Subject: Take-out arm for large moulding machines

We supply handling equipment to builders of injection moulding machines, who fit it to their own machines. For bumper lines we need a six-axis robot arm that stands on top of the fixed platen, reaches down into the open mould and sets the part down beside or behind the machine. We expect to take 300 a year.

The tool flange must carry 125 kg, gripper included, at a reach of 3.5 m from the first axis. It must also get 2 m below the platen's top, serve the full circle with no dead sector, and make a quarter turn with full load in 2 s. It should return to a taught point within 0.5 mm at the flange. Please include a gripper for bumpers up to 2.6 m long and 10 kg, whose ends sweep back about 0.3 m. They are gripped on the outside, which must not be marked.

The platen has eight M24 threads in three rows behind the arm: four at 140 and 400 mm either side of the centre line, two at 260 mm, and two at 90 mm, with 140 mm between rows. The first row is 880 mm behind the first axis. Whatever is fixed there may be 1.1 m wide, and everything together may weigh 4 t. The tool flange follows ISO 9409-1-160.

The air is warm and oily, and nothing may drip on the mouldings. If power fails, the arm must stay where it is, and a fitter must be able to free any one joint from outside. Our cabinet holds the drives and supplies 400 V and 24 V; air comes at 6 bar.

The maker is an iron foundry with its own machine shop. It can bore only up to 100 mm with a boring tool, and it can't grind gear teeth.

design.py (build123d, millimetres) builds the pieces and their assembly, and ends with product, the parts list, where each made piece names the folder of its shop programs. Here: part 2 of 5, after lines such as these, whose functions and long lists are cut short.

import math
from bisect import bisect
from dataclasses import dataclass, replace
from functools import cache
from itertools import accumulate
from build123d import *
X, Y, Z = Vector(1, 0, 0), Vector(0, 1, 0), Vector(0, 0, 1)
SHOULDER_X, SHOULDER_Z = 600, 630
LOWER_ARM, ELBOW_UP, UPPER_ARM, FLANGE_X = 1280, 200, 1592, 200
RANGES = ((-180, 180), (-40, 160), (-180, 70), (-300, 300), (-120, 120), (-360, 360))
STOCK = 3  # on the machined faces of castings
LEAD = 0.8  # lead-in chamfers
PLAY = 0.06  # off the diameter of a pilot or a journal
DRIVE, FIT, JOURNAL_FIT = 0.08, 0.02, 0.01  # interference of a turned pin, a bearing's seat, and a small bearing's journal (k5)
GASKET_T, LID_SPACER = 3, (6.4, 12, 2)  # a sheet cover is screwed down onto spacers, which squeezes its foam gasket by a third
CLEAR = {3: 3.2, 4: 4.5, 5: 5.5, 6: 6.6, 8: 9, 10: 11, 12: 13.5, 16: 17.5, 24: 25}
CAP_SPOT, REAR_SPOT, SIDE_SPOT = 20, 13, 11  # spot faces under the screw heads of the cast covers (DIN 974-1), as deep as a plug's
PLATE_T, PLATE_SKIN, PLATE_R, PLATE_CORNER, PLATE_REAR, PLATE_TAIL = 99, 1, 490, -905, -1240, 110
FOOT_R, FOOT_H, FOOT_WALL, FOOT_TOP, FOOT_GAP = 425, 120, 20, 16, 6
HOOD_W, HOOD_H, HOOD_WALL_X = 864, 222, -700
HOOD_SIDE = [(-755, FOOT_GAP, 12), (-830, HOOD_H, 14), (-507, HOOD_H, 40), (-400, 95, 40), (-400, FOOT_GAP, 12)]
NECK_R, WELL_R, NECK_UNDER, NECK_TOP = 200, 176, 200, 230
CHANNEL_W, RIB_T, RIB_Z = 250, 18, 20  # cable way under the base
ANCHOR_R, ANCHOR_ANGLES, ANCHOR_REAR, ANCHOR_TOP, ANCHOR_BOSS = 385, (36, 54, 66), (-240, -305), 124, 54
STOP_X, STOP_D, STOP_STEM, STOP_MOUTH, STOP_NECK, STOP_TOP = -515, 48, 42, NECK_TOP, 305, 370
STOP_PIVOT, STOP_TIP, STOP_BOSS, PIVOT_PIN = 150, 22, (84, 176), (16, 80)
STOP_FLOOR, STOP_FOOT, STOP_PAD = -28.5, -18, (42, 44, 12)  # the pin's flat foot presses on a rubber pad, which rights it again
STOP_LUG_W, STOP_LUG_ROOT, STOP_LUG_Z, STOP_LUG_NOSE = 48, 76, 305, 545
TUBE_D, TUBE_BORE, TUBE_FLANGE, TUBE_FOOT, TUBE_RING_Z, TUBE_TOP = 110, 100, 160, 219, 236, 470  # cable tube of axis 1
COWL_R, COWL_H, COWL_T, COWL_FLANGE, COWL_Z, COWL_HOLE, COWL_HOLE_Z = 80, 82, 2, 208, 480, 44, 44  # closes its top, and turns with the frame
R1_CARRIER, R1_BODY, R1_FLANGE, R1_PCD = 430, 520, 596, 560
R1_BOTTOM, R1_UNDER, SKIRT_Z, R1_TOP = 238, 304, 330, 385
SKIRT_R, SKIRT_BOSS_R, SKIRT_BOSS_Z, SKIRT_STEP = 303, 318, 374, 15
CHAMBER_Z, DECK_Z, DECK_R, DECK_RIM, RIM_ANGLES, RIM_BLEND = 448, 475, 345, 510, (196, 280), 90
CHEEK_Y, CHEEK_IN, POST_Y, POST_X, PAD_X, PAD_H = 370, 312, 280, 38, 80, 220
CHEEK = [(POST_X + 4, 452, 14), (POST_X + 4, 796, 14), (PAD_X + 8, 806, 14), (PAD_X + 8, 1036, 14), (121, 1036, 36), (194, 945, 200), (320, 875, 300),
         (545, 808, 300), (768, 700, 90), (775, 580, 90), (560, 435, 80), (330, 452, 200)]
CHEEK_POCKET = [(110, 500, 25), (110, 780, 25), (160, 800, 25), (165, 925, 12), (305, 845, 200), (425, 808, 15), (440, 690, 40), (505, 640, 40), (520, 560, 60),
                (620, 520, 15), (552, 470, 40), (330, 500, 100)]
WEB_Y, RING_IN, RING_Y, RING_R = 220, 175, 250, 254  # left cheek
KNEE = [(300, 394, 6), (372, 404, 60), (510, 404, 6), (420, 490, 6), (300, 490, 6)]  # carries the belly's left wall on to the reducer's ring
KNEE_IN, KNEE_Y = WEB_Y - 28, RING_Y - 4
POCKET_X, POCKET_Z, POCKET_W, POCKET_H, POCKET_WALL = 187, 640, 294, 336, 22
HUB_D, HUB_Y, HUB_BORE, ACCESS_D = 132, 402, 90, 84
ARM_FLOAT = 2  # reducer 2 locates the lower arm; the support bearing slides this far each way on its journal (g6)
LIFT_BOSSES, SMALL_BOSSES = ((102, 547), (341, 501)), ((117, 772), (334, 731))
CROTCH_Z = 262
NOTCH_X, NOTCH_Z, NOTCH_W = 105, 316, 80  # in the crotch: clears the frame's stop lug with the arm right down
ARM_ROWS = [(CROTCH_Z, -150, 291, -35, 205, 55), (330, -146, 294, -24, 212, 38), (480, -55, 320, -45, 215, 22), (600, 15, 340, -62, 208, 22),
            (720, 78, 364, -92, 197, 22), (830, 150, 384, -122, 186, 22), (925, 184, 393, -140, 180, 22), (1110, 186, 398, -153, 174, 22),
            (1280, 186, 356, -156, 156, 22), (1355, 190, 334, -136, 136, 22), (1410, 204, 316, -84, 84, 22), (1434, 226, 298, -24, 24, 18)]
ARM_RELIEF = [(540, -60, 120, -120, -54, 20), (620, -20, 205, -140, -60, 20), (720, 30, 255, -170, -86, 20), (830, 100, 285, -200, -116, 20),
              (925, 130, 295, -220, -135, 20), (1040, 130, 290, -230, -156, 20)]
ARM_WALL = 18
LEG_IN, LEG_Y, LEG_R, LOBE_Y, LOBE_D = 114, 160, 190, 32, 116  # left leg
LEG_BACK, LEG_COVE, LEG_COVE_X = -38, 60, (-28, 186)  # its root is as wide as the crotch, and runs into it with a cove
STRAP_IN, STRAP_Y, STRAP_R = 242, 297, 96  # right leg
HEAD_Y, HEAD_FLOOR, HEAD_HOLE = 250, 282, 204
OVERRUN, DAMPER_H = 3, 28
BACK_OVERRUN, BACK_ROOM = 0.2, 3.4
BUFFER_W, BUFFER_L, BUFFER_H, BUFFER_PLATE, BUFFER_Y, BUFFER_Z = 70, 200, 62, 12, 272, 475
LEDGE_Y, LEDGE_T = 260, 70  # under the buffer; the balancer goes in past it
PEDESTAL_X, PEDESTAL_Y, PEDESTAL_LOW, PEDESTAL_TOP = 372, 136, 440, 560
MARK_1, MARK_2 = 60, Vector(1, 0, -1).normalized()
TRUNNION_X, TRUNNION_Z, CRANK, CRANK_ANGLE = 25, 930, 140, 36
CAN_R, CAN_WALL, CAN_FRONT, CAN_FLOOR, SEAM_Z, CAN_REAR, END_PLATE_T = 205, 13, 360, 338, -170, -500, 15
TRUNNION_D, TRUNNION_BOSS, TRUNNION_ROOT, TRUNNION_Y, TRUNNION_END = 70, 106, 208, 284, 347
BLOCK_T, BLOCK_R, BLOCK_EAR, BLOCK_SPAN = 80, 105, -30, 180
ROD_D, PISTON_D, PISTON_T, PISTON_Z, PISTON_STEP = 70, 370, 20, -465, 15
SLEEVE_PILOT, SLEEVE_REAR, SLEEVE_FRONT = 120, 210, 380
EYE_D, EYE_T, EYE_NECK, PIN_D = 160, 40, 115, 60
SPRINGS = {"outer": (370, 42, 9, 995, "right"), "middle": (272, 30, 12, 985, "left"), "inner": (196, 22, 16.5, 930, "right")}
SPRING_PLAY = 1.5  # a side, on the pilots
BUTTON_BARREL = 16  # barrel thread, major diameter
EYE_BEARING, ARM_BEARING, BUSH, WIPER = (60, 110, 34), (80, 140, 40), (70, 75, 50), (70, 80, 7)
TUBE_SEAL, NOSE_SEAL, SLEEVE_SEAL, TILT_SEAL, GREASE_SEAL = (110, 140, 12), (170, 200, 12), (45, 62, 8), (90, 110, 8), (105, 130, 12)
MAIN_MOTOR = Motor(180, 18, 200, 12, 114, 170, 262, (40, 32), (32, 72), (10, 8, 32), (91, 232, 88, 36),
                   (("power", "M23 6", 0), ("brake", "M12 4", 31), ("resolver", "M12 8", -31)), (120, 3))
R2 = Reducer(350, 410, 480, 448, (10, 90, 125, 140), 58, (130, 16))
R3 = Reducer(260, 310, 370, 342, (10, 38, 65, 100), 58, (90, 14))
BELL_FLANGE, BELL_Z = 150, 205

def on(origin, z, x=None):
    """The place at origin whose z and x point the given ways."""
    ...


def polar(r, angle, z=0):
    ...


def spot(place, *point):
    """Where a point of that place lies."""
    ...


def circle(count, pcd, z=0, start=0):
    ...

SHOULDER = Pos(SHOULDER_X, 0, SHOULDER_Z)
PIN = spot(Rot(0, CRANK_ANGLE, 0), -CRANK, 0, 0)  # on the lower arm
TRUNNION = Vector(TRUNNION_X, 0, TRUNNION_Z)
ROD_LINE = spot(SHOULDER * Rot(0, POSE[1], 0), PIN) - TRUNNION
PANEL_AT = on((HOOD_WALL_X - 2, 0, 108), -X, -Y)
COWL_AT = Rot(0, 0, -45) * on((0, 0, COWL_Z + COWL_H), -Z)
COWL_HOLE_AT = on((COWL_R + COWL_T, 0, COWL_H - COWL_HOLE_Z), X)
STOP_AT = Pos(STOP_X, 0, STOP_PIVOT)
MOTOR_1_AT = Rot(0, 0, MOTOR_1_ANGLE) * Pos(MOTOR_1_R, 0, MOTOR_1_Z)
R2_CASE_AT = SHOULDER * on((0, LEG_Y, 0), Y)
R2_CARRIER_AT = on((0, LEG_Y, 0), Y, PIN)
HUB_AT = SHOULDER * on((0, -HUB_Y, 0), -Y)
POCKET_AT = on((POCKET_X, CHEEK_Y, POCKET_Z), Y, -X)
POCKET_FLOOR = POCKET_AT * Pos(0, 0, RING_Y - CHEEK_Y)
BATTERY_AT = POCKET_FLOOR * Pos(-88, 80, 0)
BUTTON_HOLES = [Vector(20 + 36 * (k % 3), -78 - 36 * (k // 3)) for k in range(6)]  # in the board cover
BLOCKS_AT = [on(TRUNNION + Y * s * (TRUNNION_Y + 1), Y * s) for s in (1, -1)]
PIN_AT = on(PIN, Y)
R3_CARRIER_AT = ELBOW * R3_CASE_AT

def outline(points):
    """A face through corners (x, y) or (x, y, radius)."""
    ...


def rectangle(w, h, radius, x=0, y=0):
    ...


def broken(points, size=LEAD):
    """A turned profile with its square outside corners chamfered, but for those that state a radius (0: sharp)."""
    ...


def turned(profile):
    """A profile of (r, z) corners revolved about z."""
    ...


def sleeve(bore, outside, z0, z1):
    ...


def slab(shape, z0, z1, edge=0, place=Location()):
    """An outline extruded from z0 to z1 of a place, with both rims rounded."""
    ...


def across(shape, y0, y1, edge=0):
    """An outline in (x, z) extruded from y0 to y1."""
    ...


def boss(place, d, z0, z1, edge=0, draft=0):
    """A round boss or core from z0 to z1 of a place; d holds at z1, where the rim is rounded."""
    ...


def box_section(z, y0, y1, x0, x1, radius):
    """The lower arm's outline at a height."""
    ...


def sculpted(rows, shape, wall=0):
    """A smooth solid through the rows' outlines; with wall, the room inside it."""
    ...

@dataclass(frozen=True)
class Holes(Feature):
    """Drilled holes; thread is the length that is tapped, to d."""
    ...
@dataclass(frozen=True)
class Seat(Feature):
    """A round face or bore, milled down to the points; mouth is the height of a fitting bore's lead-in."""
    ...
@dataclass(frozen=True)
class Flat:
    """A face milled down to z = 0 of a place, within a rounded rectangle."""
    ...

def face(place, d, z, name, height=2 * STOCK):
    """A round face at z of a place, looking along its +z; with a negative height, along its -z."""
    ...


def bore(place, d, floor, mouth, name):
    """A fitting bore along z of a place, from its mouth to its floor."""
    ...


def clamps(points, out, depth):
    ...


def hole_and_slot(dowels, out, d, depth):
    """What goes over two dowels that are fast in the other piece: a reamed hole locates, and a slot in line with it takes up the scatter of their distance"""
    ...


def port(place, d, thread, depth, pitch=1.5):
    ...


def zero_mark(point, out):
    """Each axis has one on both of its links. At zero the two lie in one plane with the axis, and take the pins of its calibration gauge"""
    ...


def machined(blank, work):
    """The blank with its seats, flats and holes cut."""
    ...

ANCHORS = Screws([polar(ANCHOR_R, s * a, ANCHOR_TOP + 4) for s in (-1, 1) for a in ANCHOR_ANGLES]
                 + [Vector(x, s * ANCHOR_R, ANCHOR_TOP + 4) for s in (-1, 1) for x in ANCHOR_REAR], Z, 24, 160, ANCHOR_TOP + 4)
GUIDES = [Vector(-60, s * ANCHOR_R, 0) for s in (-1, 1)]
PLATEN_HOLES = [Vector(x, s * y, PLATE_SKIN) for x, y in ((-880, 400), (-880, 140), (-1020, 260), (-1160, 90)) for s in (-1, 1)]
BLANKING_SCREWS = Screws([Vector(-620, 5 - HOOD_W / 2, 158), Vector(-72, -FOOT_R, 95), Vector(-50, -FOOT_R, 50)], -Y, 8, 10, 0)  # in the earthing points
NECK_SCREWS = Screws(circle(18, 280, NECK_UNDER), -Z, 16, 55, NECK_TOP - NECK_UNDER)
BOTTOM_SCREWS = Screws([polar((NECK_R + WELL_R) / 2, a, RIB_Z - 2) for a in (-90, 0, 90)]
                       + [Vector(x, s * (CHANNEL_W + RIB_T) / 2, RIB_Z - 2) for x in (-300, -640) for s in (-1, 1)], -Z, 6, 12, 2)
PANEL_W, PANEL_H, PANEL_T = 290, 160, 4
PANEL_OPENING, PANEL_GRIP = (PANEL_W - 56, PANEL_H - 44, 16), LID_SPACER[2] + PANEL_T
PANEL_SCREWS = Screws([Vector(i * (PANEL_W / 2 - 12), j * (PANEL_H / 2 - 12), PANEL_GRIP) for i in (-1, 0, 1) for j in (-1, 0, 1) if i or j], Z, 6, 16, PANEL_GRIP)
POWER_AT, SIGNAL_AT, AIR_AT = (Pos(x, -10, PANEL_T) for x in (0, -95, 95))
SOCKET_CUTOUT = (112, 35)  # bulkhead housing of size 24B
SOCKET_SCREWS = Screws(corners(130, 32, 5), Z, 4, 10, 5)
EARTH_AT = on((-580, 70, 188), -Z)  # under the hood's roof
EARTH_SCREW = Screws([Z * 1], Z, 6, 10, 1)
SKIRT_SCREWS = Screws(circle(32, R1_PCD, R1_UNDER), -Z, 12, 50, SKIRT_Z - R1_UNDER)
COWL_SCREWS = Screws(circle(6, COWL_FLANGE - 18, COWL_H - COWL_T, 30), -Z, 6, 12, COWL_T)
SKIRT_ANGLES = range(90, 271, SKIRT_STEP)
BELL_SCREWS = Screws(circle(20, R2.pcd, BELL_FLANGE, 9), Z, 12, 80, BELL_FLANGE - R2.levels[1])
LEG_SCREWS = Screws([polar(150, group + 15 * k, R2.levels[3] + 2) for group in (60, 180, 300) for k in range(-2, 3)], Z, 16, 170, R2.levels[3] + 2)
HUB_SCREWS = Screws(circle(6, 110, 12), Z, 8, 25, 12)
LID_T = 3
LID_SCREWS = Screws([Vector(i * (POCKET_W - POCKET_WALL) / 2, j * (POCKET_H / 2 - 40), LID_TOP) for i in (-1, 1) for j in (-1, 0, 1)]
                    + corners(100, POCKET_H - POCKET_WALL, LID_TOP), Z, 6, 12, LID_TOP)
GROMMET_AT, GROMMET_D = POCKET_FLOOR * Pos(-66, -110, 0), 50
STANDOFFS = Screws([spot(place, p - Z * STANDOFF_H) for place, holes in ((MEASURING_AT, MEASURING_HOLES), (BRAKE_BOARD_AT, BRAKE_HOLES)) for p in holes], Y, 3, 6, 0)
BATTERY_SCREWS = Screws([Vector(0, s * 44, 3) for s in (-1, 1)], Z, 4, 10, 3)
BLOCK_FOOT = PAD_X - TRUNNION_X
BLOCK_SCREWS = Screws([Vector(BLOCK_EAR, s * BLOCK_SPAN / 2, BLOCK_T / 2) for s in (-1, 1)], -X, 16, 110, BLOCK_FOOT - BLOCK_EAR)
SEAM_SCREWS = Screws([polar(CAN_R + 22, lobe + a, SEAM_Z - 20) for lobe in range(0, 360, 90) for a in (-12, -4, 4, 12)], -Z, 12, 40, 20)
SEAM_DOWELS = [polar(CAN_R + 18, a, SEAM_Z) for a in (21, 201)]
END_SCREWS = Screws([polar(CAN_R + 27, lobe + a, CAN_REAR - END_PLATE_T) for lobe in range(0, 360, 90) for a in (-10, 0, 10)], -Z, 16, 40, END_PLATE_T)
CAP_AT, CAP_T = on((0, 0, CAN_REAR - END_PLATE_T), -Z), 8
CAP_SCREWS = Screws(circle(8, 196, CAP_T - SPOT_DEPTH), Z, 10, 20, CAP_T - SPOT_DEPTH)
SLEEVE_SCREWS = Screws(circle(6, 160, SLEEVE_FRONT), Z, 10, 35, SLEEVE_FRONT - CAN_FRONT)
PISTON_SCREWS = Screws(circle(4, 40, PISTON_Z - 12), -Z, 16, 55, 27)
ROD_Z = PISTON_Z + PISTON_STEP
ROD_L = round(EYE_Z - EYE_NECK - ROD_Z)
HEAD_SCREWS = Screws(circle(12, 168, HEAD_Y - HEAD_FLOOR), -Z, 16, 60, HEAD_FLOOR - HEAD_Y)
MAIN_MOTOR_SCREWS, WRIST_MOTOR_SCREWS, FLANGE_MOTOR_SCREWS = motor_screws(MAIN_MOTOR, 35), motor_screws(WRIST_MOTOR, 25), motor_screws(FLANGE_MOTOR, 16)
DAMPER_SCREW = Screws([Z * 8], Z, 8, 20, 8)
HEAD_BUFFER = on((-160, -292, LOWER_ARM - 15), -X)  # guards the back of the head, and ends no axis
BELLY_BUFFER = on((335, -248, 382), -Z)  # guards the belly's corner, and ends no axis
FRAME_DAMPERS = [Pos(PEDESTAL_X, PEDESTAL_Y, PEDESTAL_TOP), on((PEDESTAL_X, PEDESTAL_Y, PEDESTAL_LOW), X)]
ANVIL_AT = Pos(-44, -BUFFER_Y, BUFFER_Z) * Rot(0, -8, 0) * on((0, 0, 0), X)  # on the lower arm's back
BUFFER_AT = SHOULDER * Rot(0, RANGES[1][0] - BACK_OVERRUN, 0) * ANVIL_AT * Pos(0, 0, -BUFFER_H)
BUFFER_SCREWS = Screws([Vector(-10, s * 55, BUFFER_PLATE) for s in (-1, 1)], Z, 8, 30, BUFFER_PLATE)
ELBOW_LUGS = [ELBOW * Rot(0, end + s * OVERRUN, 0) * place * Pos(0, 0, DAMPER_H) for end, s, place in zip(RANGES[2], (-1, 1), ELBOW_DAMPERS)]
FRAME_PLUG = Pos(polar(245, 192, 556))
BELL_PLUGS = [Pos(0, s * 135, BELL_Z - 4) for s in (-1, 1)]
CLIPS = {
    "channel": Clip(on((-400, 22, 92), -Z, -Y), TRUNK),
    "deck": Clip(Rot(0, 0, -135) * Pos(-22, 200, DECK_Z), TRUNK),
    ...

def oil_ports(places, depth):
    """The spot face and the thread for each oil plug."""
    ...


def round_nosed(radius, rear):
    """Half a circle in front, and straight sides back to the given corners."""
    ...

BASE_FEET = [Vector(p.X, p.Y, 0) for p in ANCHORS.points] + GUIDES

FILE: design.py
ADAPTER_PLATE_WORK = [Seat(BASE_FEET, Z, ANCHOR_BOSS + 6, 2 * PLATE_SKIN, "seats of the feet"), ANCHORS.tapped, Holes(GUIDES, Z, 25, 20, reamed=True),
                      Holes(PLATEN_HOLES, Z, CLEAR[24], PLATE_T + 3)]


def adapter_plate_blank():
    return slab(round_nosed(PLATE_R, [(PLATE_CORNER, PLATE_R, 10), (PLATE_REAR, PLATE_TAIL, 10)]), -PLATE_T, PLATE_SKIN)


def make_adapter_plate():
    with BuildPart() as part:
        add(adapter_plate_blank())
        chamfer(part.edges().filter_by(Plane.XY), LEAD)
    return machined(part.part, ADAPTER_PLATE_WORK)


def stop_pocket():
    """The stop pin's stem lies along either sloping end."""
    lean = math.radians(STOP_TIP)
    low, high = ((STOP_STEM / 2 / math.cos(lean) + z * math.tan(lean), z) for z in (22, STOP_MOUTH - STOP_PIVOT + 5))
    half = [(low[0], STOP_FLOOR, 4), low, high]
    return slab(half + [(-y, *rest) for y, *rest in half[::-1]], -STOP_STEM / 2 - 0.75, STOP_STEM / 2 + 0.75, place=STOP_AT * on((0, 0, 0), X))


@cache
def base_casting():
    roof = FOOT_H - FOOT_TOP
    inner = HOOD_W / 2 - 26
    with BuildPart() as part:
        # foot and connector hood
        extrude(Pos(0, 0, FOOT_GAP) * round_nosed(FOOT_R, [(HOOD_WALL_X + 40, FOOT_R)]), FOOT_H - FOOT_GAP)
        fillet(part.edges().group_by(Axis.Z)[-1], 10)
        add(across(HOOD_SIDE, -HOOD_W / 2, HOOD_W / 2, 6))
        for s in (-1, 1):
            add(across([(-738, 30, 14), (-796, HOOD_H - 24, 14), (-560, HOOD_H - 24, 20), (-470, 30, 14)], s * (HOOD_W / 2 - 5), s * (HOOD_W / 2 + 20), 4), mode=Mode.SUBTRACT)
        add(across(rectangle(300, 300, 14, HOOD_WALL_X - 150, HOOD_H - 170), -inner, inner, 12), mode=Mode.SUBTRACT)
        # hollow underside with ribs
        add(slab(round_nosed(FOOT_R - FOOT_WALL, [(HOOD_WALL_X + 60, FOOT_R - FOOT_WALL, 20)]), -30, roof, 8), mode=Mode.SUBTRACT)
        add(across([(HOOD_WALL_X + 22, -30, 12), (HOOD_WALL_X + 22, HOOD_H - 18, 12), (-515, HOOD_H - 18, 24), (-410, 80, 12), (-410, -30, 12)], -inner - 3, inner + 3, 8), mode=Mode.SUBTRACT)
        for angle in (0, 45, -45, 90, -90):
            add(slab(rectangle(FOOT_R - NECK_R, RIB_T, 4, (FOOT_R + NECK_R) / 2 - 10), RIB_Z + 4, roof + 6, 3, Rot(0, 0, angle)))
        wall = [(HOOD_WALL_X + 10, RIB_Z), (HOOD_WALL_X + 10, HOOD_H - 12), (-515, HOOD_H - 12), (-425, roof + 6), (-135, roof + 6), (-135, RIB_Z)]
        add([across(wall, s * CHANNEL_W / 2, s * (CHANNEL_W / 2 + RIB_T)) for s in (-1, 1)])
        # neck
        add(turned([(0, RIB_Z), (NECK_R, RIB_Z), (NECK_R, roof + 2, 8), (NECK_R + 70, roof + 2), (NECK_R + 70, FOOT_H - 2), (NECK_R, FOOT_H + 16, 40),
                    (NECK_R, NECK_TOP + STOCK), (0, NECK_TOP + STOCK)]))
        add(turned([(0, 0), (WELL_R, 0), (WELL_R, NECK_UNDER - STOCK, 14), (TUBE_BORE / 2, NECK_UNDER - STOCK, 12), (TUBE_BORE / 2, TUBE_FOOT + STOCK),
                    (TUBE_FLANGE / 2 - STOCK, TUBE_FOOT + STOCK), (TUBE_FLANGE / 2 - STOCK, NECK_TOP + 10), (0, NECK_TOP + 10)]), mode=Mode.SUBTRACT)
        add(slab(rectangle(170, 200, 25, 0, roof - 104), -NECK_R - 30, -100, place=on((0, 0, 0), X)), mode=Mode.SUBTRACT)
        add(slab(rectangle(PANEL_W + 2, PANEL_H + 2, 9), -8, STOCK, place=PANEL_AT))
        add(slab(rectangle(*PANEL_OPENING), -30, 10, place=PANEL_AT), mode=Mode.SUBTRACT)
        # bosses
        add([boss(Pos(p.X, p.Y, 0), ANCHOR_BOSS, -STOCK, ANCHOR_TOP + STOCK) for p in ANCHORS.points])
        add([boss(Pos(p), ANCHOR_BOSS, -STOCK, roof + 4) for p in GUIDES])
        add(slab(rectangle(*STOP_BOSS, 40), STOP_FLOOR - 10, STOP_MOUTH - STOP_PIVOT, 5, STOP_AT))
        add(slab(rectangle(RIB_T, CHANNEL_W + RIB_T, 0), 0, HOOD_H - 12 - STOP_PIVOT, place=STOP_AT))  # ties the stop's boss to the channel's walls
        add(stop_pocket(), mode=Mode.SUBTRACT)
        add([boss(place, 24, -20, 0, 2) for place in (CLIPS["channel"].place, EARTH_AT)])
    return part.part


PIVOT_HOLE = Holes([-X * STOP_BOSS[0] / 2], -X, PIVOT_PIN[0], STOP_BOSS[0] + 1)  # drilled, and its pin driven, through the connector plate's opening
BASE_CLAMPS = clamps([Vector(x, s * y, FOOT_H) for x, y in ((330, 120), (-330, 280)) for s in (-1, 1)], Z, FOOT_TOP + 2)
BASE_WORK = [
    Seat(BASE_FEET, -Z, ANCHOR_BOSS + 6, 2 * STOCK, "feet"),
    face(Pos(), 312, NECK_UNDER, "face for the carrier screws", -2 * STOCK),
    face(Pos(), 2 * NECK_R + 6, NECK_TOP, "reducer face"),
    bore(Pos(), TUBE_FLANGE, TUBE_FOOT, NECK_TOP, "reducer pilot"),
    Seat([p - Z * 4 for p in ANCHORS.points], Z, ANCHOR_BOSS + 6, 2 * STOCK, "bolt seats"),
    Flat(PANEL_AT, PANEL_W + 6, PANEL_H + 6, 2 * STOCK, "connector seat"),
    BASE_CLAMPS, ANCHORS.clear, NECK_SCREWS.clear, BOTTOM_SCREWS.tapped, PANEL_SCREWS.tapped.at(PANEL_AT), CLIPS["channel"].screw.tapped, EARTH_SCREW.tapped.at(EARTH_AT),
    BLANKING_SCREWS.tapped, Holes(GUIDES, -Z, 25, 22, reamed=True), PIVOT_HOLE.at(STOP_AT), zero_mark(polar(NECK_R, MARK_1, NECK_TOP - 15), polar(1, MARK_1)),
]


def make_base():
    return machined(base_casting(), BASE_WORK)


GUIDE_SLEEVE = broken([(8, -20), (12.5 + DRIVE / 2, -20), (12.5 + DRIVE / 2, 0), (12.5 - PLAY / 2, 0), (12.5 - PLAY / 2, 18), (8, 18)])
STOP_PIN = broken([(0, STOP_FOOT), (STOP_STEM / 2 - 7, STOP_FOOT), (STOP_STEM / 2, STOP_FOOT + 7), (STOP_STEM / 2, STOP_NECK - STOP_PIVOT - 4), (STOP_D / 2, STOP_NECK - STOP_PIVOT),
                   (STOP_D / 2, STOP_TOP - STOP_PIVOT), (0, STOP_TOP - STOP_PIVOT)], 1.5)
STOP_PIN_WORK = [Holes([-X * STOP_STEM / 2], -X, PIVOT_PIN[0] + 0.25, STOP_STEM + 1)]
# Shafts that enter a lip seal have the lead-in of ISO 6194
CABLE_TUBE = broken([(TUBE_BORE / 2, TUBE_FOOT), (TUBE_FLANGE / 2 - PLAY / 2, TUBE_FOOT), (TUBE_FLANGE / 2 - PLAY / 2, TUBE_FOOT + 5), (TUBE_D / 2, TUBE_FOOT + 5),
                     (TUBE_D / 2, TUBE_TOP - 8), (TUBE_D / 2 - 2.75, TUBE_TOP), (TUBE_BORE / 2, TUBE_TOP)], 1)


def make_guide_sleeve():
    return turned(GUIDE_SLEEVE)


def make_stop_pin():
    return machined(turned(STOP_PIN), STOP_PIN_WORK)


def make_stop_pad():
    return slab(rectangle(*STOP_PAD[:2], 3), 0, STOP_PAD[2])


def make_stop_pivot():
    d, length = PIVOT_PIN
    with BuildPart() as part:
        add(turned(broken(sleeve(d - 6, d + 2 * FIT, -length / 2, length / 2))))
        Box(1, d, length, align=(Align.CENTER, Align.MIN, Align.CENTER), mode=Mode.SUBTRACT)
    return part.part


def make_cable_tube():
    return turned(CABLE_TUBE)


def make_bottom_cover():
    with BuildPart() as part:
        with BuildSketch(Plane.XY.offset(RIB_Z - 2)):
            Circle(NECK_R + 2)
            with Locations((-330, 0)):
                RectangleRounded(660, CHANNEL_W + 2 * RIB_T + 6, 10)
            with Locations([(p.X, p.Y) for p in BOTTOM_SCREWS.points]):
                Circle(CLEAR[6] / 2, mode=Mode.SUBTRACT)
        extrude(amount=2)
    return part.part


def connector_plate_blank():
    with BuildPart() as part:
        with BuildSketch():
            RectangleRounded(PANEL_W, PANEL_H, 8)
            with Locations([(p.X, p.Y) for p in PANEL_SCREWS.points]):
                Circle(CLEAR[6] / 2, mode=Mode.SUBTRACT)
            with Locations(tuple(POWER_AT.position)[:2]):
                RectangleRounded(*SOCKET_CUTOUT, 3, mode=Mode.SUBTRACT)
        extrude(amount=PANEL_T)
    return part.part


def make_panel_gasket():
    with BuildPart() as part:
        with BuildSketch():
            RectangleRounded(PANEL_W, PANEL_H, 8)
            RectangleRounded(*PANEL_OPENING, mode=Mode.SUBTRACT)
            with Locations([(p.X, p.Y) for p in PANEL_SCREWS.points]):
                Circle(LID_SPACER[1] / 2 + 0.25, mode=Mode.SUBTRACT)
        extrude(amount=GASKET_T)
    return part.part


CONNECTOR_PLATE_WORK = [SOCKET_SCREWS.tapped.at(POWER_AT), port(SIGNAL_AT, 25, 8, 12), port(AIR_AT, 20, 8, 12)]


def make_connector_plate():
    return machined(connector_plate_blank(), CONNECTOR_PLATE_WORK)


# ---------------------------------------------------------------- frame

ACCESS_AT = on(TRUNNION + ROD_LINE, -Y)  # the hole through which the balancer's lock nut is reached

@cache
def frame_casting():
    ledge = TRUNNION_Z - PAD_H / 2 + STOCK  # the trunnion blocks stand on it
    post = [(POST_X, DECK_Z - 15, 9), (POST_X, ledge, 9), (PAD_X - STOCK, ledge, 9), (PAD_X - STOCK, TRUNNION_Z + PAD_H / 2, 9), (PAD_X + 46, TRUNNION_Z + PAD_H / 2, 30),
            (PAD_X + 46, 790, 30), (POST_X + 44, 750, 30), (POST_X + 44, DECK_Z - 15, 9)]
    with BuildPart() as pockets:  # in the belly
        for y0, y1 in ((24 - POST_Y, -168), (-132, -STOP_LUG_ROOT / 2 - 2), (STOP_LUG_ROOT / 2 + 2, PEDESTAL_Y - 26), (PEDESTAL_Y + 26, KNEE_IN)):
            add(across([(180, 450, 9), (200, 396, 9), (420, 427, 9), (420, 450, 9)], y0, y1, 8))
        add(boss(Pos(), 2 * SKIRT_R - 10, SKIRT_Z, DECK_Z), mode=Mode.SUBTRACT)
    with BuildPart() as blend:  # of the deck's rim into the right post
        x, z, reach = POST_X + 1, DECK_RIM - 3, RIM_BLEND + 6
        add(across([(x - reach, z - 12), (x + 9, z - 12), (x + 9, z + reach), (x, z + reach), (x, z, RIM_BLEND), (x - reach, z)], -CHEEK_Y, -POST_Y))
        add(turned(sleeve(2 * DECK_R - 40, 2 * DECK_R - 4, DECK_Z, z + 2 * reach)), mode=Mode.INTERSECT)
    with BuildPart() as lug:  # meets the stop pin; it reaches between the lower arm's legs
        root, nose = SKIRT_R - 8, STOP_LUG_NOSE
        add(across([(root, SKIRT_Z + 20), (nose - 70, STOP_LUG_Z, 20), (nose, STOP_LUG_Z, 5), (nose, 395, 20), (PEDESTAL_X, 466, 20), (root, 466)], -60, 60))
        half = [(root - 5, STOP_LUG_ROOT / 2), (PEDESTAL_X + 10, STOP_LUG_ROOT / 2, 60), (nose - 60, STOP_LUG_W / 2, 60), (nose + 5, STOP_LUG_W / 2)]
        add(slab(half + [(x, -y, *radius) for x, y, *radius in half[::-1]], 300, 500), mode=Mode.INTERSECT)
    with BuildPart() as part:
        # skirt, deck and the motor's platform
        add(turned([(0, SKIRT_Z - STOCK), (SKIRT_R, SKIRT_Z - STOCK), (SKIRT_R, CHAMBER_Z + 2, 12), (DECK_R, CHAMBER_Z + 2, 8), (DECK_R, DECK_Z), (0, DECK_Z)]))
        rim = outline([(DECK_R - 26, DECK_Z - 5), (DECK_R, DECK_Z - 5), (DECK_R, DECK_RIM, 9), (DECK_R - 22, DECK_RIM, 9)])
        revolve(Rot(0, 0, RIM_ANGLES[0]) * (Plane.XZ * rim), Axis.Z, RIM_ANGLES[1] - RIM_ANGLES[0])
        add(blend.part)
        add(slab(rectangle(34, 84, 8, DECK_R - 16), DECK_Z - 15, DECK_RIM + 22, 6, Rot(0, 0, RIM_ANGLES[0] + 6)))  # block at the rim's end
        add(boss(FRAME_PLUG, 52, DECK_Z - 5 - FRAME_PLUG.position.Z, 0, 12, 3))
        add(slab([(-315, 80, 30), (-315, 330, 45), (70, 362, 12), (70, 80, 12)], CHAMBER_Z + 5, DECK_Z + 4, 8))
        add(boss(Pos(), COWL_FLANGE + 2, DECK_Z - 5, COWL_Z + STOCK, draft=2))
        add(slab(rectangle(MAIN_MOTOR.flange + 6, MAIN_MOTOR.flange + 6, 30), -25, STOCK, place=MOTOR_1_AT))
        add([slab(rectangle(44, 96, 12, 0, SKIRT_BOSS_Z + 12), SKIRT_R - 14, SKIRT_BOSS_R, 5, Rot(0, 0, a) * on((0, 0, 0), X)) for a in SKIRT_ANGLES])
        add(Rot(0, 0, 142.5) * across([(280, 370, 8), (410, 455, 8), (410, 470, 7), (280, 470, 8)], -9, 9, 5))
        # floor and belly between the cheeks
        add(slab([(POST_X + 8, 20 - CHEEK_Y, 10), (360, 20 - CHEEK_Y, 10), (360, RING_Y - 8, 10), (POST_X + 8, RING_Y - 8, 10)], CHAMBER_Z + 7, DECK_Z))
        add(across([(150, 470, 12), (190, 372, 14), (PEDESTAL_X - 3, 400, 20), (PEDESTAL_X - 3, 470, 12)], -POST_Y, WEB_Y + 10, 10))
        add(slab(rectangle(60, 62, 8), -26, 0, 3, BELLY_BUFFER))
        add(pockets.part, mode=Mode.SUBTRACT)
        add(lug.part)
        add(across([(PEDESTAL_X - 36, PEDESTAL_LOW - 36, 7), (PEDESTAL_X, PEDESTAL_LOW - 36, 7), (PEDESTAL_X, PEDESTAL_LOW + 50, 20), (PEDESTAL_X + 30, PEDESTAL_TOP - 22, 12),
                    (PEDESTAL_X + 30, PEDESTAL_TOP, 5), (PEDESTAL_X - 36, PEDESTAL_TOP, 7)], PEDESTAL_Y - 35, PEDESTAL_Y + 35, 4))
        add([slab([(-270, 345, 8), (-312, 345, 12), (-362, 440, 20), (-362, 468, 8), (-270, 468, 8)], x, x + 26, 6, on((0, 0, 0), X)) for x in (52, 112)])
        # right cheek with its hub, access hole and bosses
        add(across(CHEEK, -CHEEK_Y, -CHEEK_IN, 10))
        ridge = [(150, 1015, 5), *CHEEK[5:8], (630, 767, 5)]
        add(across([(x - 2, z - 2, r) for x, z, r in ridge] + [(x - 14, z - 16, r) for x, z, r in ridge[::-1]], -CHEEK_Y - 6, 14 - CHEEK_Y, 4))
        add(across(rectangle(165, 20, 8, 130, 476), -CHEEK_Y - 12, 14 - CHEEK_Y, 5))
        add(across(CHEEK_POCKET, 28 - CHEEK_Y, -POST_Y, 8), mode=Mode.SUBTRACT)
        add(across(post, 4 - CHEEK_Y, -POST_Y, 7))
        add(slab(rectangle(90, BUFFER_L - 12, 8, BUFFER_Y - LEDGE_Y - 45), -LEDGE_T, 0, 3, BUFFER_AT))
        add(boss(HUB_AT, HUB_D, CHEEK_IN - HUB_Y - 6, STOCK))
        add(boss(ACCESS_AT, ACCESS_D + 28, CHEEK_Y - 12, CHEEK_Y + 8, 5, 5))
        add(boss(ACCESS_AT, ACCESS_D, POST_Y, HUB_Y), mode=Mode.SUBTRACT)
        add(boss(HUB_AT, HUB_BORE - 2 * STOCK, -120, 10), mode=Mode.SUBTRACT)
        add([boss(on((x, -CHEEK_Y, z), -Y), 52, -6, 14, 5, 12) for x, z in LIFT_BOSSES])
        add([boss(on((x, -CHEEK_Y, z), -Y), 28, -6, 8, 3, 15) for x, z in SMALL_BOSSES])
        add(boss(on((182, -CHEEK_Y, 610), -Y), 50, -6, 5, 3, 30))
        # left cheek with the reducer's ring and the pocket for the boards
        add(across(CHEEK, WEB_Y, RING_Y, 8))
        add(across(KNEE, KNEE_IN, KNEE_Y, 5))
        add(across(post, WEB_Y - 3, CHEEK_Y - 4, 7))
        add(boss(on(TRUNNION, Y), TRUNNION_BOSS + 32, WEB_Y - 10, POST_Y + 1), mode=Mode.SUBTRACT)
        add(slab([(100, RING_Y - 12, 8), (215, RING_Y - 12, 6), (115, CHEEK_Y - 12, 8), (100, CHEEK_Y - 12, 6)], 880, 904, 5))
        add(R2_CASE_AT * turned([(0, RING_IN - LEG_Y), (RING_R, RING_IN - LEG_Y, 14), (RING_R, R2.levels[1] + STOCK), (0, R2.levels[1] + STOCK)]))
        add(slab(rectangle(POCKET_W, POCKET_H, 26), WEB_Y + 12 - CHEEK_Y, STOCK, place=POCKET_AT))
        add(slab(rectangle(POCKET_W - 2 * POCKET_WALL, POCKET_H - 2 * POCKET_WALL, 12), 0, 200, 5, POCKET_FLOOR), mode=Mode.SUBTRACT)
        add(boss(GROMMET_AT, GROMMET_D, -50, 10), mode=Mode.SUBTRACT)
        add(boss(R2_CASE_AT, R2.body - 2 * STOCK, 0, 120), mode=Mode.SUBTRACT)
        # gear chamber of axis 1
        r = R1_BODY / 2
        add(turned([(0, SKIRT_Z - 10), (r - STOCK, SKIRT_Z - 10), (r - STOCK, SKIRT_Z + 24), (r + 8, SKIRT_Z + 36, 8), (r + 8, CHAMBER_Z, 12), (TUBE_D / 2 + 6, CHAMBER_Z),
                    (TUBE_D / 2 + 6, DECK_Z + 0.5, 12), (COWL_R, DECK_Z + 0.5), (COWL_R, DECK_Z + 20), (0, DECK_Z + 20)]), mode=Mode.SUBTRACT)
        add(boss(MOTOR_1_AT, MAIN_MOTOR.spigot - 14, -45, 10), mode=Mode.SUBTRACT)
    return part.part


FRAME_CLAMPS = [clamps([(x, y, DECK_Z + 4 * (y > 0)) for x, y in ((-285, 300), (-50, 340), (305, -297), (345, -297))], Z, 34),
                clamps([(720, -CHEEK_Y, 620), (660, -CHEEK_Y, 730), (560, -CHEEK_Y, 490), (680, -CHEEK_Y, 550)], -Y, 62)]
FRAME_WORK = [
    face(Pos(), 2 * SKIRT_R + 6, SKIRT_Z, "skirt", -2 * STOCK),
    bore(Pos(), R1_BODY, SKIRT_Z + 32, SKIRT_Z, "reducer 1"),
    bore(Pos(), TUBE_SEAL[1], CHAMBER_Z + TUBE_SEAL[2] + 1, CHAMBER_Z, "tube seal"),
    Flat(MOTOR_1_AT, MAIN_MOTOR.flange + 12, MAIN_MOTOR.flange + 12, 2 * STOCK, "motor 1", 30),
    bore(MOTOR_1_AT, MAIN_MOTOR.spigot, -6, 0, "motor 1"),
    face(Pos(), COWL_FLANGE + 6, COWL_Z, "cowl"),
    face(R2_CASE_AT, R2.flange + 6, R2.levels[1], "reducer 2"),
    bore(R2_CASE_AT, R2.body, RING_IN - LEG_Y - 1, R2.levels[1], "reducer 2"),
    Flat(POCKET_AT, POCKET_W + 8, POCKET_H + 8, 2 * STOCK, "board pocket"),
    face(HUB_AT, HUB_D + 6, 0, "hub"),
    bore(HUB_AT, HUB_BORE, CHEEK_IN - HUB_Y - 7, 0, "arm shaft"),
    *[Flat(on((PAD_X - 28, s * (POST_Y - 1), TRUNNION_Z + 14), Y * s), 56, PAD_H + 28, CHEEK_Y - POST_Y, "trunnion pad") for s in (-1, 1)],
    *FRAME_CLAMPS, SKIRT_SCREWS.tapped, MAIN_MOTOR_SCREWS.tapped.at(MOTOR_1_AT), BELL_SCREWS.tapped.at(R2_CASE_AT), HUB_SCREWS.tapped.at(HUB_AT),
    LID_SCREWS.tapped.at(POCKET_AT), STANDOFFS.tapped, BATTERY_SCREWS.tapped.at(BATTERY_AT), *oil_ports([FRAME_PLUG], 112),
    *[BLOCK_SCREWS.tapped.at(place) for place in BLOCKS_AT],
    *[DAMPER_SCREW.tapped.at(place) for place in (*FRAME_DAMPERS, BELLY_BUFFER)], BUFFER_SCREWS.tapped.at(BUFFER_AT), COWL_SCREWS.tapped.at(COWL_AT),
    zero_mark(polar(SKIRT_R, MARK_1, SKIRT_Z + 45), polar(1, MARK_1)), zero_mark(MARK_2 * RING_R + Y * (RING_IN + 28), MARK_2).at(SHOULDER),
    *[CLIPS[name].screw.tapped for name in ("deck", "cross", "motor 1", "motor 2", "floor")],
    *[Holes([polar(SKIRT_BOSS_R, a, SKIRT_BOSS_Z)], polar(1, a), 16, 26, 22) for a in SKIRT_ANGLES],
    Holes([(x, -CHEEK_Y - 14, z) for x, z in LIFT_BOSSES], -Y, 24, 34, 28),
    Holes([(x, -CHEEK_Y - 8, z) for x, z in SMALL_BOSSES], -Y, 12, 24, 20),
]


def make_frame():
    return machined(frame_casting(), FRAME_WORK)


COWL_INSIDE = [(0, 0), (COWL_R, 0, 8), (COWL_R, COWL_H, 4 + COWL_T), (COWL_FLANGE / 2, COWL_H)]
COWL_OUTSIDE = [(COWL_FLANGE / 2, COWL_H - COWL_T), (COWL_R + COWL_T, COWL_H - COWL_T, 4), (COWL_R + COWL_T, -COWL_T, 8 + COWL_T), (0, -COWL_T)]
TUBE_COWL_WORK = [COWL_SCREWS.clear, Holes([Vector()], Z, COWL_HOLE, 8).at(COWL_HOLE_AT)]


def make_tube_cowl():
    return machined(turned(COWL_INSIDE + COWL_OUTSIDE), TUBE_COWL_WORK)


def pocket_sheet(thickness, hole, window):
    with BuildPart() as part:
        with BuildSketch():
            RectangleRounded(POCKET_W, POCKET_H, 26)
            with Locations([(p.X, p.Y) for p in LID_SCREWS.points]):
                Circle(hole / 2, mode=Mode.SUBTRACT)
            if window:
                RectangleRounded(POCKET_W - 2 * POCKET_WALL, POCKET_H - 2 * POCKET_WALL, 12, mode=Mode.SUBTRACT)
            else:
                with Locations(BUTTON_HOLES):
                    Circle(BUTTON_BARREL / 2 + 0.1, mode=Mode.SUBTRACT)
        extrude(amount=thickness)
    return part.part


def make_board_cover():
    return pocket_sheet(LID_T, CLEAR[6], False)


def make_board_gasket():
    return pocket_sheet(GASKET_T, LID_SPACER[1] + 0.5, True)


@cache
def motor_bell_casting():
    """Closes reducer 2 and carries its motor"""
    z, r = R2.levels[2], R2.body / 2
    with BuildPart() as part:
        add(turned([(r - STOCK + 1, z - STOCK), (R2.flange / 2 + 1, z - STOCK), (R2.flange / 2, BELL_FLANGE + STOCK), (r + 3, BELL_FLANGE + STOCK), (r - 8, BELL_Z - 4, 30),
                    (0, BELL_Z - 4), (0, BELL_Z - 30), (r - 28, BELL_Z - 30, 14), (r - 16, z + 14), (r - STOCK, z + 14)]))
        loft([Pos(0, 0, BELL_Z + rise) * outline(rectangle(w, w, 30)) for rise, w in ((-6, MAIN_MOTOR.flange + 8), (STOCK, MAIN_MOTOR.flange + 4))])
        add(boss(Pos(), MAIN_MOTOR.spigot - 14, z, BELL_Z + 10, draft=2), mode=Mode.SUBTRACT)
    return part.part


MOTOR_BELL_WORK = [
    face(Pos(), R2.flange + 8, R2.levels[2], "flange", -2 * STOCK),
    bore(Pos(), R2.body, R2.levels[3] + 2, R2.levels[2], "reducer pilot"),
    bore(Pos(), MAIN_MOTOR.spigot, BELL_Z + 1, BELL_Z - 30, "motor pilot"),  # goes right through, so that both pilots are cut in one set-up
    Flat(Pos(0, 0, BELL_Z) * Rot(0, 0, 90), MAIN_MOTOR.flange + 24, MAIN_MOTOR.flange + 24, 2 * STOCK, "motor face"),
    bore(Pos(), MAIN_MOTOR.spigot, BELL_Z - 6, BELL_Z, "motor"),
    Seat(BELL_SCREWS.points, Z, 24, STOCK + 1, "screw seats"),
    BELL_SCREWS.clear, MAIN_MOTOR_SCREWS.tapped.at(Pos(0, 0, BELL_Z)), *oil_ports(BELL_PLUGS, 28),
]


def make_motor_bell():
    return machined(motor_bell_casting(), MOTOR_BELL_WORK)


JOURNAL_END, JOURNAL_ROOT = STRAP_Y - HUB_Y - ARM_BEARING[2] - ARM_FLOAT, STRAP_Y - HUB_Y + ARM_FLOAT
ARM_JOURNAL = ARM_BEARING[0] - 0.03
ARM_SHAFT = broken([(0, JOURNAL_END), (ARM_JOURNAL / 2, JOURNAL_END), (ARM_JOURNAL / 2, JOURNAL_ROOT),
                    (HUB_BORE / 2 - PLAY / 2, JOURNAL_ROOT), (HUB_BORE / 2 - PLAY / 2, 0), (HUB_D / 2 - 2, 0), (HUB_D / 2 - 2, 12), (42, 12), (38, 34), (0, 34)])
ARM_SHAFT_WORK = [HUB_SCREWS.clear, Holes([Z * 34], Z, 20, 36, 30)]  # the thread takes a puller


def make_arm_shaft():
    return machined(turned(ARM_SHAFT), ARM_SHAFT_WORK)


# ---------------------------------------------------------------- lower arm

ARM_WINDOW, ARM_CROTCH = on((25, -130, 790), Y), Pos(70, -181, CROTCH_Z)
LEANED_BACK = spot((SHOULDER * Rot(0, RANGES[1][0] - BACK_ROOM, 0)).inverse(), TRUNNION) - PIN  # the balancer's line with the arm right back
SCOOP_R, SCOOP_SEAM_R = CAN_R + 5, CAN_R + 38


def scoop(wall):
    """Room in the arm's back for the balancer and the lobes of its seam"""
    front, seam = LEANED_BACK.length - CAN_FRONT - 12 - wall, LEANED_BACK.length - SEAM_Z
    return on(PIN, LEANED_BACK.normalized(), Y) * turned([(0, front), (SCOOP_R + wall, front, 34 + wall), (SCOOP_R + wall, seam - 320, 300), (SCOOP_SEAM_R + wall, seam - 45, 300),
                                                          (SCOOP_SEAM_R + wall, seam + 40, 300), (SCOOP_R + wall, seam + 260), (0, seam + 260)])


def lug_notch(wall):
    return across(rectangle(200 + 2 * wall, 200 + 2 * wall, 16 + wall, NOTCH_X + 100, NOTCH_Z - 100), -NOTCH_W / 2 - wall, NOTCH_W / 2 + wall, 8 + wall)


@cache
def lower_arm_room():
    with BuildPart() as room:
        add(sculpted(ARM_ROWS[:-2], box_section, ARM_WALL))
        add(scoop(ARM_WALL), mode=Mode.SUBTRACT)
        add(lug_notch(ARM_WALL), mode=Mode.SUBTRACT)
        add(slab(rectangle(2 * BUFFER_W, BUFFER_L + 20, 20), 0, 42, 8, ANVIL_AT), mode=Mode.SUBTRACT)  # a thicker wall where it meets the rear buffer
        add(boss(R3_CARRIER_AT, R3.flange + 24 + 2 * ARM_WALL, 120, HEAD_Y - HEAD_FLOOR - STOCK, 24), mode=Mode.SUBTRACT)
        add(boss(R3_CARRIER_AT, HEAD_HOLE, -170, HEAD_Y - HEAD_FLOOR - STOCK))
        add(slab(rectangle(110, 170, 50), -70, 110, place=ARM_WINDOW))
        add(slab(rectangle(110, 120, 30), -20, 45, place=ARM_CROTCH))
    return room.part


@cache
def lower_arm_casting():
    with BuildSketch() as leg:
        Circle(LEG_R)
        add(outline([(-100, 140), (LEG_BACK, CROTCH_Z + 8, 40), (50, 350, 30), (190, 350, 30), (200, 200, 300), (180, 0)]))
        fillet(leg.vertices().filter_by(lambda v: abs(math.hypot(v.X, v.Y) - LEG_R) < 0.1 and v.Y > 5), 40)
    with BuildSketch() as lugs:  # each is drawn as it lies on its damper
        x, low, top = PEDESTAL_X - SHOULDER_X, PEDESTAL_LOW - SHOULDER_Z, PEDESTAL_TOP + DAMPER_H - SHOULDER_Z
        add(Rot(0, 0, RANGES[1][0] - BACK_OVERRUN) * outline([(x - 30, top, 8), (-150, top, 8), (-150, top + 130, 8), (x - 30, top + 42, 20)]))
        add(Rot(0, 0, RANGES[1][1] + OVERRUN) * outline([(x + DAMPER_H, low - 34, 8), (x + DAMPER_H, low + 44, 20), (-135, -85, 8), (-40, -160, 8), (x + DAMPER_H + 45, low - 34, 20)]))
    with BuildSketch() as strap:
        Circle(STRAP_R)
        add(outline([(-50, 20), (-20, CROTCH_Z + 17, 16), (195, CROTCH_Z + 17, 30), (195, 170, 120), (80, -40)]))
        fillet(strap.vertices().filter_by(lambda v: abs(math.hypot(v.X, v.Y) - STRAP_R) < 0.1), 40)
    reach = LEG_COVE + 2
    cove = Pos(LEG_IN, CROTCH_Z) * outline([(9, -reach), (0, -reach), (0, 0, LEG_COVE), (-reach, 0), (-reach, 4), (9, 4)])
    with BuildPart() as part:
        add(sculpted(ARM_ROWS, box_section))
        add(sculpted(ARM_RELIEF, box_section), mode=Mode.SUBTRACT)
        add(across([(-38, CROTCH_Z + 4, 4), (-38, 312, 8), (-18, 335, 4), (-18, CROTCH_Z + 4, 4)], -250, -110, 3))  # step at the foot of the back
        # fork: the balancer's rod swings between its legs
        add(across(leg.sketch, LEG_IN, LEG_Y - 2, 10))
        add(slab(cove, *LEG_COVE_X, place=on((0, 0, 0), X)))
        add([across(lug, LEG_IN + 2, LEG_Y - 4, 4) for lug in lugs.faces()])
        add(R2_CARRIER_AT * turned([(0, -20), (LEG_R - 3, -20), (LEG_R - 3, 6 + STOCK), (R2.carrier / 2 - STOCK, 6 + STOCK), (R2.carrier / 2 - STOCK, STOCK), (0, STOCK)]))
        add(boss(PIN_AT, LOBE_D - 14, LEG_IN + 20, LOBE_Y, 6, 4))
        add(across(strap.sketch, -STRAP_IN, -STRAP_Y - STOCK, 10))
        add(boss(R2_CARRIER_AT, 130, -60, 20), mode=Mode.SUBTRACT)
        add(boss(PIN_AT, PIN_D + 8 - 2 * STOCK, 0, 200), mode=Mode.SUBTRACT)
        add(on((0, 0, 0), -Y) * turned([(0, STRAP_IN - 5), (ARM_BEARING[1] / 2 - 8, STRAP_IN - 5), (ARM_BEARING[1] / 2 - 8, STRAP_Y - ARM_BEARING[2] + STOCK),
                                        (ARM_BEARING[1] / 2 - STOCK, STRAP_Y - ARM_BEARING[2] + STOCK), (ARM_BEARING[1] / 2 - STOCK, STRAP_Y + 10), (0, STRAP_Y + 10)]), mode=Mode.SUBTRACT)
        add(scoop(0), mode=Mode.SUBTRACT)
        add(lug_notch(0), mode=Mode.SUBTRACT)
        # head: stepped back for reducer 3
        add(boss(R3_CARRIER_AT, R3.flange + 24, 120, -4, 8), mode=Mode.SUBTRACT)
        add(R3_CARRIER_AT * turned([(0, -20), (R3.carrier / 2 + 12, -20), (R3.carrier / 2 + 12, 6 + STOCK), (R3.carrier / 2 - STOCK, 6 + STOCK), (R3.carrier / 2 - STOCK, STOCK), (0, STOCK)]))
        add(slab(rectangle(64, 70, 10), -28, 0, 3, HEAD_BUFFER))
        add([slab(rectangle(64, 48, 6, -20), 0, 44, 3, place) for place in ELBOW_LUGS])
        add(slab(rectangle(64, 260, 20), -50, 0, 5, ARM_PAD))
        add([boss(place, 26, -18, 0, draft=20) for place in ARM_BOSSES])
        add(boss(CLIPS["arm"].place, 26, -20, 0, 2, 10))
        add(lower_arm_room(), mode=Mode.SUBTRACT)
        add(boss(R3_CARRIER_AT, 100, -50, 20), mode=Mode.SUBTRACT)
    return part.part


ARM_BOSSES = [on((x, -w, z), -Y) for x, w, z in ((-30, 375, 745), (120, 358, 640), (130, 336, 540), (-10, 404, 1060), (20, 404, 1000), (0, 404, 930), (118, 404, 1030), (118, 404, 1155))]
ARM_PAD = on((118, -402, 1060), -Y)  # under the two front bosses
LEG_CLAMPS = [spot(Rot(0, angle, 0), 112, LEG_Y, 0) for angle in range(35, 180, 28)]
LOWER_ARM_CLAMPS = [Holes(LEG_CLAMPS, Y, 20, 6), clamps(LEG_CLAMPS, Y, 48)]
LOWER_ARM_WORK = [
    face(R2_CARRIER_AT, 2 * LEG_R, 6, "rim at axis 2"),
    bore(R2_CARRIER_AT, R2.carrier, 0, 6, "reducer 2"),
    face(PIN_AT, PIN_D + 20, LEG_Y - 10, "pin head", 20),
    bore(PIN_AT, PIN_D + 8, LOBE_Y - 1, LEG_Y - 10, "balancer pin"),
    face(R3_CARRIER_AT, R3.carrier + 30, 6, "rim at axis 3"),
    bore(R3_CARRIER_AT, R3.carrier, 0, 6, "reducer 3"),
    face(on((0, 0, 0), -Y), ARM_BEARING[1] + 24, STRAP_Y, "bearing face"),
    bore(on((0, 0, 0), -Y), ARM_BEARING[1] - FIT, STRAP_Y - ARM_BEARING[2], STRAP_Y, "support bearing"),
    face(R3_CARRIER_AT, HEAD_HOLE - 6, HEAD_Y - HEAD_FLOOR, "face for the carrier screws", -STOCK - 1),
    *LOWER_ARM_CLAMPS, LEG_SCREWS.tapped.at(R2_CARRIER_AT), HEAD_SCREWS.clear.at(R3_CARRIER_AT),
    DAMPER_SCREW.tapped.at(HEAD_BUFFER), zero_mark(MARK_2 * LEG_R + Y * PEDESTAL_Y, MARK_2), zero_mark((156, -HEAD_Y - 22, LOWER_ARM), X),
    *[CLIPS[name].screw.tapped for name in ("strap", "arm")],
    Holes([place.position for place in ARM_BOSSES], -Y, 12, 17, 14),
]


def make_lower_arm():
    return machined(lower_arm_casting(), LOWER_ARM_WORK)


# ---------------------------------------------------------------- balancer

def lobed(tip, half, waist):
    """The outline of the balancer's flanges: four lobes, and four bowed sides."""
    quarter = [(tip, -half, 20), (tip, half, 20), (*tuple(polar(waist, 45))[:2], 260)]
    return [(*tuple(spot(Rot(0, 0, turn), x, y, 0))[:2], r) for turn in range(0, 360, 90) for x, y, r in quarter]


END_FLANGE, SEAM_FLANGE = lobed(CAN_R + 44, 54, CAN_R + 9), lobed(CAN_R + 36, 64, CAN_R + 22)
TRUNNIONS_AT = [on((0, 0, 0), Y * s) for s in (1, -1)]


def spring_bore(name):
    return SPRINGS[name][0] - 2 * SPRINGS[name][1]


def spring_steps(z, rise):
    """The seats and pilots of the springs as (r, z) corners, inward from the outer spring's seat at z."""
    return [(spring_bore(name) / 2 - SPRING_PLAY - n, z + (k + n) * rise) for k, name in enumerate(SPRINGS) for n in (0, 1)]


@cache
def balancer_housing_room():
    r, guide = CAN_R - CAN_WALL, SLEEVE_PILOT / 2
    return turned([(0, SEAM_Z - 70), (r, SEAM_Z - 70), (r, CAN_FLOOR, 5), *spring_steps(CAN_FLOOR, -PISTON_STEP), (guide + 3, CAN_FLOOR - 3 * PISTON_STEP),
                   (guide + 2, CAN_FLOOR - PISTON_STEP), (guide - STOCK, CAN_FLOOR - PISTON_STEP), (guide - STOCK, CAN_FRONT + 70), (0, CAN_FRONT + 70)])


@cache
def balancer_housing_casting():
    with BuildPart() as part:
        add(turned([(0, SEAM_Z), (CAN_R, SEAM_Z), (CAN_R, CAN_FRONT - 4, 30), (100, CAN_FRONT - 2), (96, CAN_FRONT + STOCK), (0, CAN_FRONT + STOCK)]))
        add(slab(SEAM_FLANGE, SEAM_Z - STOCK, SEAM_Z + 30, 4))
        for place in TRUNNIONS_AT:
            add(place * turned([(0, 170), (TRUNNION_BOSS / 2 + 45, 170), (TRUNNION_BOSS / 2, 214, 24), (TRUNNION_BOSS / 2, TRUNNION_Y + STOCK), (0, TRUNNION_Y + STOCK)]))
            add(boss(place, TRUNNION_D - 2 * STOCK, TRUNNION_ROOT + STOCK, TRUNNION_Y + 10), mode=Mode.SUBTRACT)
        add(balancer_housing_room(), mode=Mode.SUBTRACT)
    return part.part


SEAM_CLAMPS = circle(4, 2 * (CAN_R + 13), SEAM_Z, -19)
BALANCER_HOUSING_CLAMPS = [clamps(SLEEVE_SCREWS.tapped.points, Z, 56), Holes(SEAM_CLAMPS, -Z, 20, 6), clamps(SEAM_CLAMPS, -Z, 32)]
BALANCER_HOUSING_WORK = [
    face(Pos(), 2 * CAN_R + 100, SEAM_Z, "seam", -2 * STOCK),
    face(Pos(), 204, CAN_FRONT, "sleeve face"),
    bore(Pos(), SLEEVE_PILOT, CAN_FLOOR - PISTON_STEP - 1, CAN_FRONT, "guide sleeve"),
    *[face(place, TRUNNION_BOSS + 6, TRUNNION_Y, "trunnion boss") for place in TRUNNIONS_AT],
    *[bore(place, TRUNNION_D, TRUNNION_ROOT, TRUNNION_Y, "trunnion") for place in TRUNNIONS_AT],
    *BALANCER_HOUSING_CLAMPS, Holes(SEAM_DOWELS, -Z, 12, 13, reamed=True), SEAM_SCREWS.tapped, SLEEVE_SCREWS.tapped,
]


def make_balancer_housing():
    return machined(balancer_housing_casting(), BALANCER_HOUSING_WORK)


@cache
def balancer_barrel_casting():
    with BuildPart() as part:
        add(boss(Pos(), 2 * CAN_R + 4, CAN_REAR, SEAM_Z))
        add(slab(SEAM_FLANGE, SEAM_Z - 20, SEAM_Z + STOCK, 4))
        add(slab(END_FLANGE, CAN_REAR - STOCK, CAN_REAR + 38, 4))
        add(boss(Pos(), 2 * (CAN_R - CAN_WALL) + 4, CAN_REAR - 10, SEAM_Z + 10), mode=Mode.SUBTRACT)
    return part.part


END_CLAMPS = [Vector(p.X, p.Y, CAN_REAR) for p in SEAM_CLAMPS]
BALANCER_BARREL_CLAMPS = [Holes(SEAM_CLAMPS, Z, 20, 6), Holes(END_CLAMPS, -Z, 20, 6), clamps(SEAM_CLAMPS, Z, 22), clamps(END_CLAMPS, -Z, 40)]
BALANCER_BARREL_WORK = [face(Pos(), 2 * CAN_R + 100, SEAM_Z, "seam"), face(Pos(), 2 * CAN_R + 124, CAN_REAR, "end face", -2 * STOCK), *BALANCER_BARREL_CLAMPS, SEAM_SCREWS.clear,
                        END_SCREWS.tapped, *hole_and_slot(SEAM_DOWELS, Z, 12, 13)]


def make_balancer_barrel():
    return machined(balancer_barrel_casting(), BALANCER_BARREL_WORK)

def end_plate_blank():
    with BuildPart() as part:
        add(slab(END_FLANGE, CAN_REAR - END_PLATE_T, CAN_REAR))
        add(boss(CAP_AT, 150, -20, 5), mode=Mode.SUBTRACT)  # lets the press tool reach the piston
    return part.part


END_PLATE_WORK = [END_SCREWS.clear, CAP_SCREWS.through(END_PLATE_T).at(CAP_AT)]


def make_end_plate():
    return machined(end_plate_blank(), END_PLATE_WORK)


CENTRE_COVER = [(76, 0), (115, 0), (114.7, CAP_T, 3), (82, CAP_T, 4), (62, 34, 8), (0, 34), (0, 28), (58, 28, 5)]
CENTRE_COVER_WORK = [CAP_SCREWS.spot_faces(CAP_SPOT), CAP_SCREWS.clear]


def make_centre_cover():
    return machined(turned(CENTRE_COVER), CENTRE_COVER_WORK)


TRUNNION_PIN = broken([(0, TRUNNION_ROOT), (TRUNNION_D / 2 + DRIVE / 2, TRUNNION_ROOT), (TRUNNION_D / 2 + DRIVE / 2, TRUNNION_Y), (TRUNNION_D / 2 - PLAY / 2, TRUNNION_Y),
                       (TRUNNION_D / 2 - PLAY / 2, TRUNNION_END), (0, TRUNNION_END)], 1.5)


def make_trunnion_pin():
    return turned(TRUNNION_PIN)


BLOCK_HALF = [(BLOCK_FOOT + STOCK, PAD_H / 2 - 11), (BLOCK_FOOT - 11, PAD_H / 2 + STOCK), (BLOCK_EAR - STOCK, PAD_H / 2 + STOCK, 5), (BLOCK_EAR - STOCK, 72, 3), (-BLOCK_R, 60, 55)]
BLOCK_OUTLINE = BLOCK_HALF + [(x, -y, *radius) for x, y, *radius in BLOCK_HALF[::-1]]
BLOCK_DEPTH = TRUNNION_END - TRUNNION_Y - 0.8
TRUNNION_BLOCK_WORK = [
    Flat(on((BLOCK_FOOT, 0, BLOCK_T / 2), X), PAD_H + 24, BLOCK_T + 24, 2 * STOCK, "foot"),
    *[Flat(on(((BLOCK_FOOT + BLOCK_EAR) / 2, s * PAD_H / 2, BLOCK_T / 2), Y * s), BLOCK_FOOT - BLOCK_EAR + 30, BLOCK_T + 24, 2 * STOCK, "end") for s in (-1, 1)],
    Seat(BLOCK_SCREWS.points, -X, 28, STOCK + 1, "screw seats"),
    bore(Pos(), BUSH[1], BLOCK_DEPTH, 0, "bush"),
    BLOCK_SCREWS.clear,
]


def trunnion_block_blank():
    return slab(BLOCK_OUTLINE, 0, BLOCK_T)


def make_trunnion_block():
    return machined(trunnion_block_blank(), TRUNNION_BLOCK_WORK)


PISTON = [(0, PISTON_Z - PISTON_T), (PISTON_D / 2 + 1, PISTON_Z - PISTON_T), (PISTON_D / 2, PISTON_Z, 2), *spring_steps(PISTON_Z, PISTON_STEP), (62, PISTON_Z + 3 * PISTON_STEP, 2),
          (60, ROD_Z + 12, 4), (0, ROD_Z + 12)]
PISTON_CLAMPS = clamps(circle(4, 135, PISTON_Z + 3 * PISTON_STEP, 45), Z, 3 * PISTON_STEP + PISTON_T + 0.5)
PISTON_WORK = [bore(Pos(), ROD_D, ROD_Z, ROD_Z + 12, "rod"), face(Pos(), 72, PISTON_Z - 12, "screw seat", -PISTON_T), PISTON_CLAMPS, PISTON_SCREWS.clear]
# The bushes' seats are H7 at the nominal size (ISO 3547), and rod and trunnions f7
BUSH_SEAT, WIPER_Z = BUSH[1] / 2, SLEEVE_FRONT - WIPER[2]
ROD_GUIDE = broken([(BUSH_SEAT, SLEEVE_REAR), (50, SLEEVE_REAR), (50, CAN_FRONT - 60), (SLEEVE_PILOT / 2 - PLAY / 2, CAN_FRONT - 40), (SLEEVE_PILOT / 2 - PLAY / 2, CAN_FRONT), (92, CAN_FRONT),
                    (92, SLEEVE_FRONT), (WIPER[1] / 2, SLEEVE_FRONT), (WIPER[1] / 2, WIPER_Z), (BUSH_SEAT, WIPER_Z), (BUSH_SEAT, WIPER_Z - BUSH[2]), (ROD_D / 2 + 1, WIPER_Z - BUSH[2]),
                    (ROD_D / 2 + 1, SLEEVE_REAR + BUSH[2]), (BUSH_SEAT, SLEEVE_REAR + BUSH[2])])
PULL_ROD_WORK = [PISTON_SCREWS.tapped, Holes([Z * (ROD_Z + ROD_L)], Z, 24, 54, 47)]


def make_piston():
    return machined(turned(PISTON), PISTON_WORK)


def make_rod_guide():
    return machined(turned(ROD_GUIDE), [SLEEVE_SCREWS.clear])


def make_pull_rod():
    return machined(boss(Pos(), ROD_D - PLAY, ROD_Z, ROD_Z + ROD_L), PULL_ROD_WORK)


def rod_eye_blank():
    with BuildPart() as part:
        with BuildSketch(Plane.XY.offset(-EYE_T / 2)) as eye:
            Circle(EYE_D / 2)
            Rectangle(EYE_NECK + STOCK, 58, align=(Align.MIN, Align.CENTER))
            fillet(eye.vertices().filter_by(lambda v: v.X < EYE_D / 2), 30)
        extrude(amount=EYE_T)
    return part.part


ROD_EYE_WORK = [face(Pos(), EYE_BEARING[1] - 12, -EYE_T / 2 - 1, "eye", EYE_T + 2), bore(Pos(), EYE_BEARING[1] - FIT, -EYE_BEARING[2] / 2, EYE_T / 2, "bearing"),
                Flat(on((EYE_NECK, 0, 0), X), 84, EYE_T + 24, 2 * STOCK, "shoulder"), Holes([X * EYE_NECK], X, 24, 48, 42)]


def make_rod_eye():
    return machined(rod_eye_blank(), ROD_EYE_WORK)


NUT_T = 11  # KM12 lock nut, M60 x 2
PIN_END = -EYE_BEARING[2] / 2 - NUT_T - 3
BALANCER_PIN = broken([(0, PIN_END), (PIN_D / 2, PIN_END), (PIN_D / 2, PIN_END + NUT_T + 8), (PIN_D / 2 + FIT / 2, PIN_END + NUT_T + 8), (PIN_D / 2 + FIT / 2, EYE_BEARING[2] / 2),
                       (PIN_D / 2 + 4 + DRIVE / 2, EYE_BEARING[2] / 2), (PIN_D / 2 + 4 + DRIVE / 2, LEG_Y - 10),
                       (PIN_D / 2 + 9, LEG_Y - 10), (PIN_D / 2 + 9, LEG_Y - 1), (0, LEG_Y - 1)], 1.2)
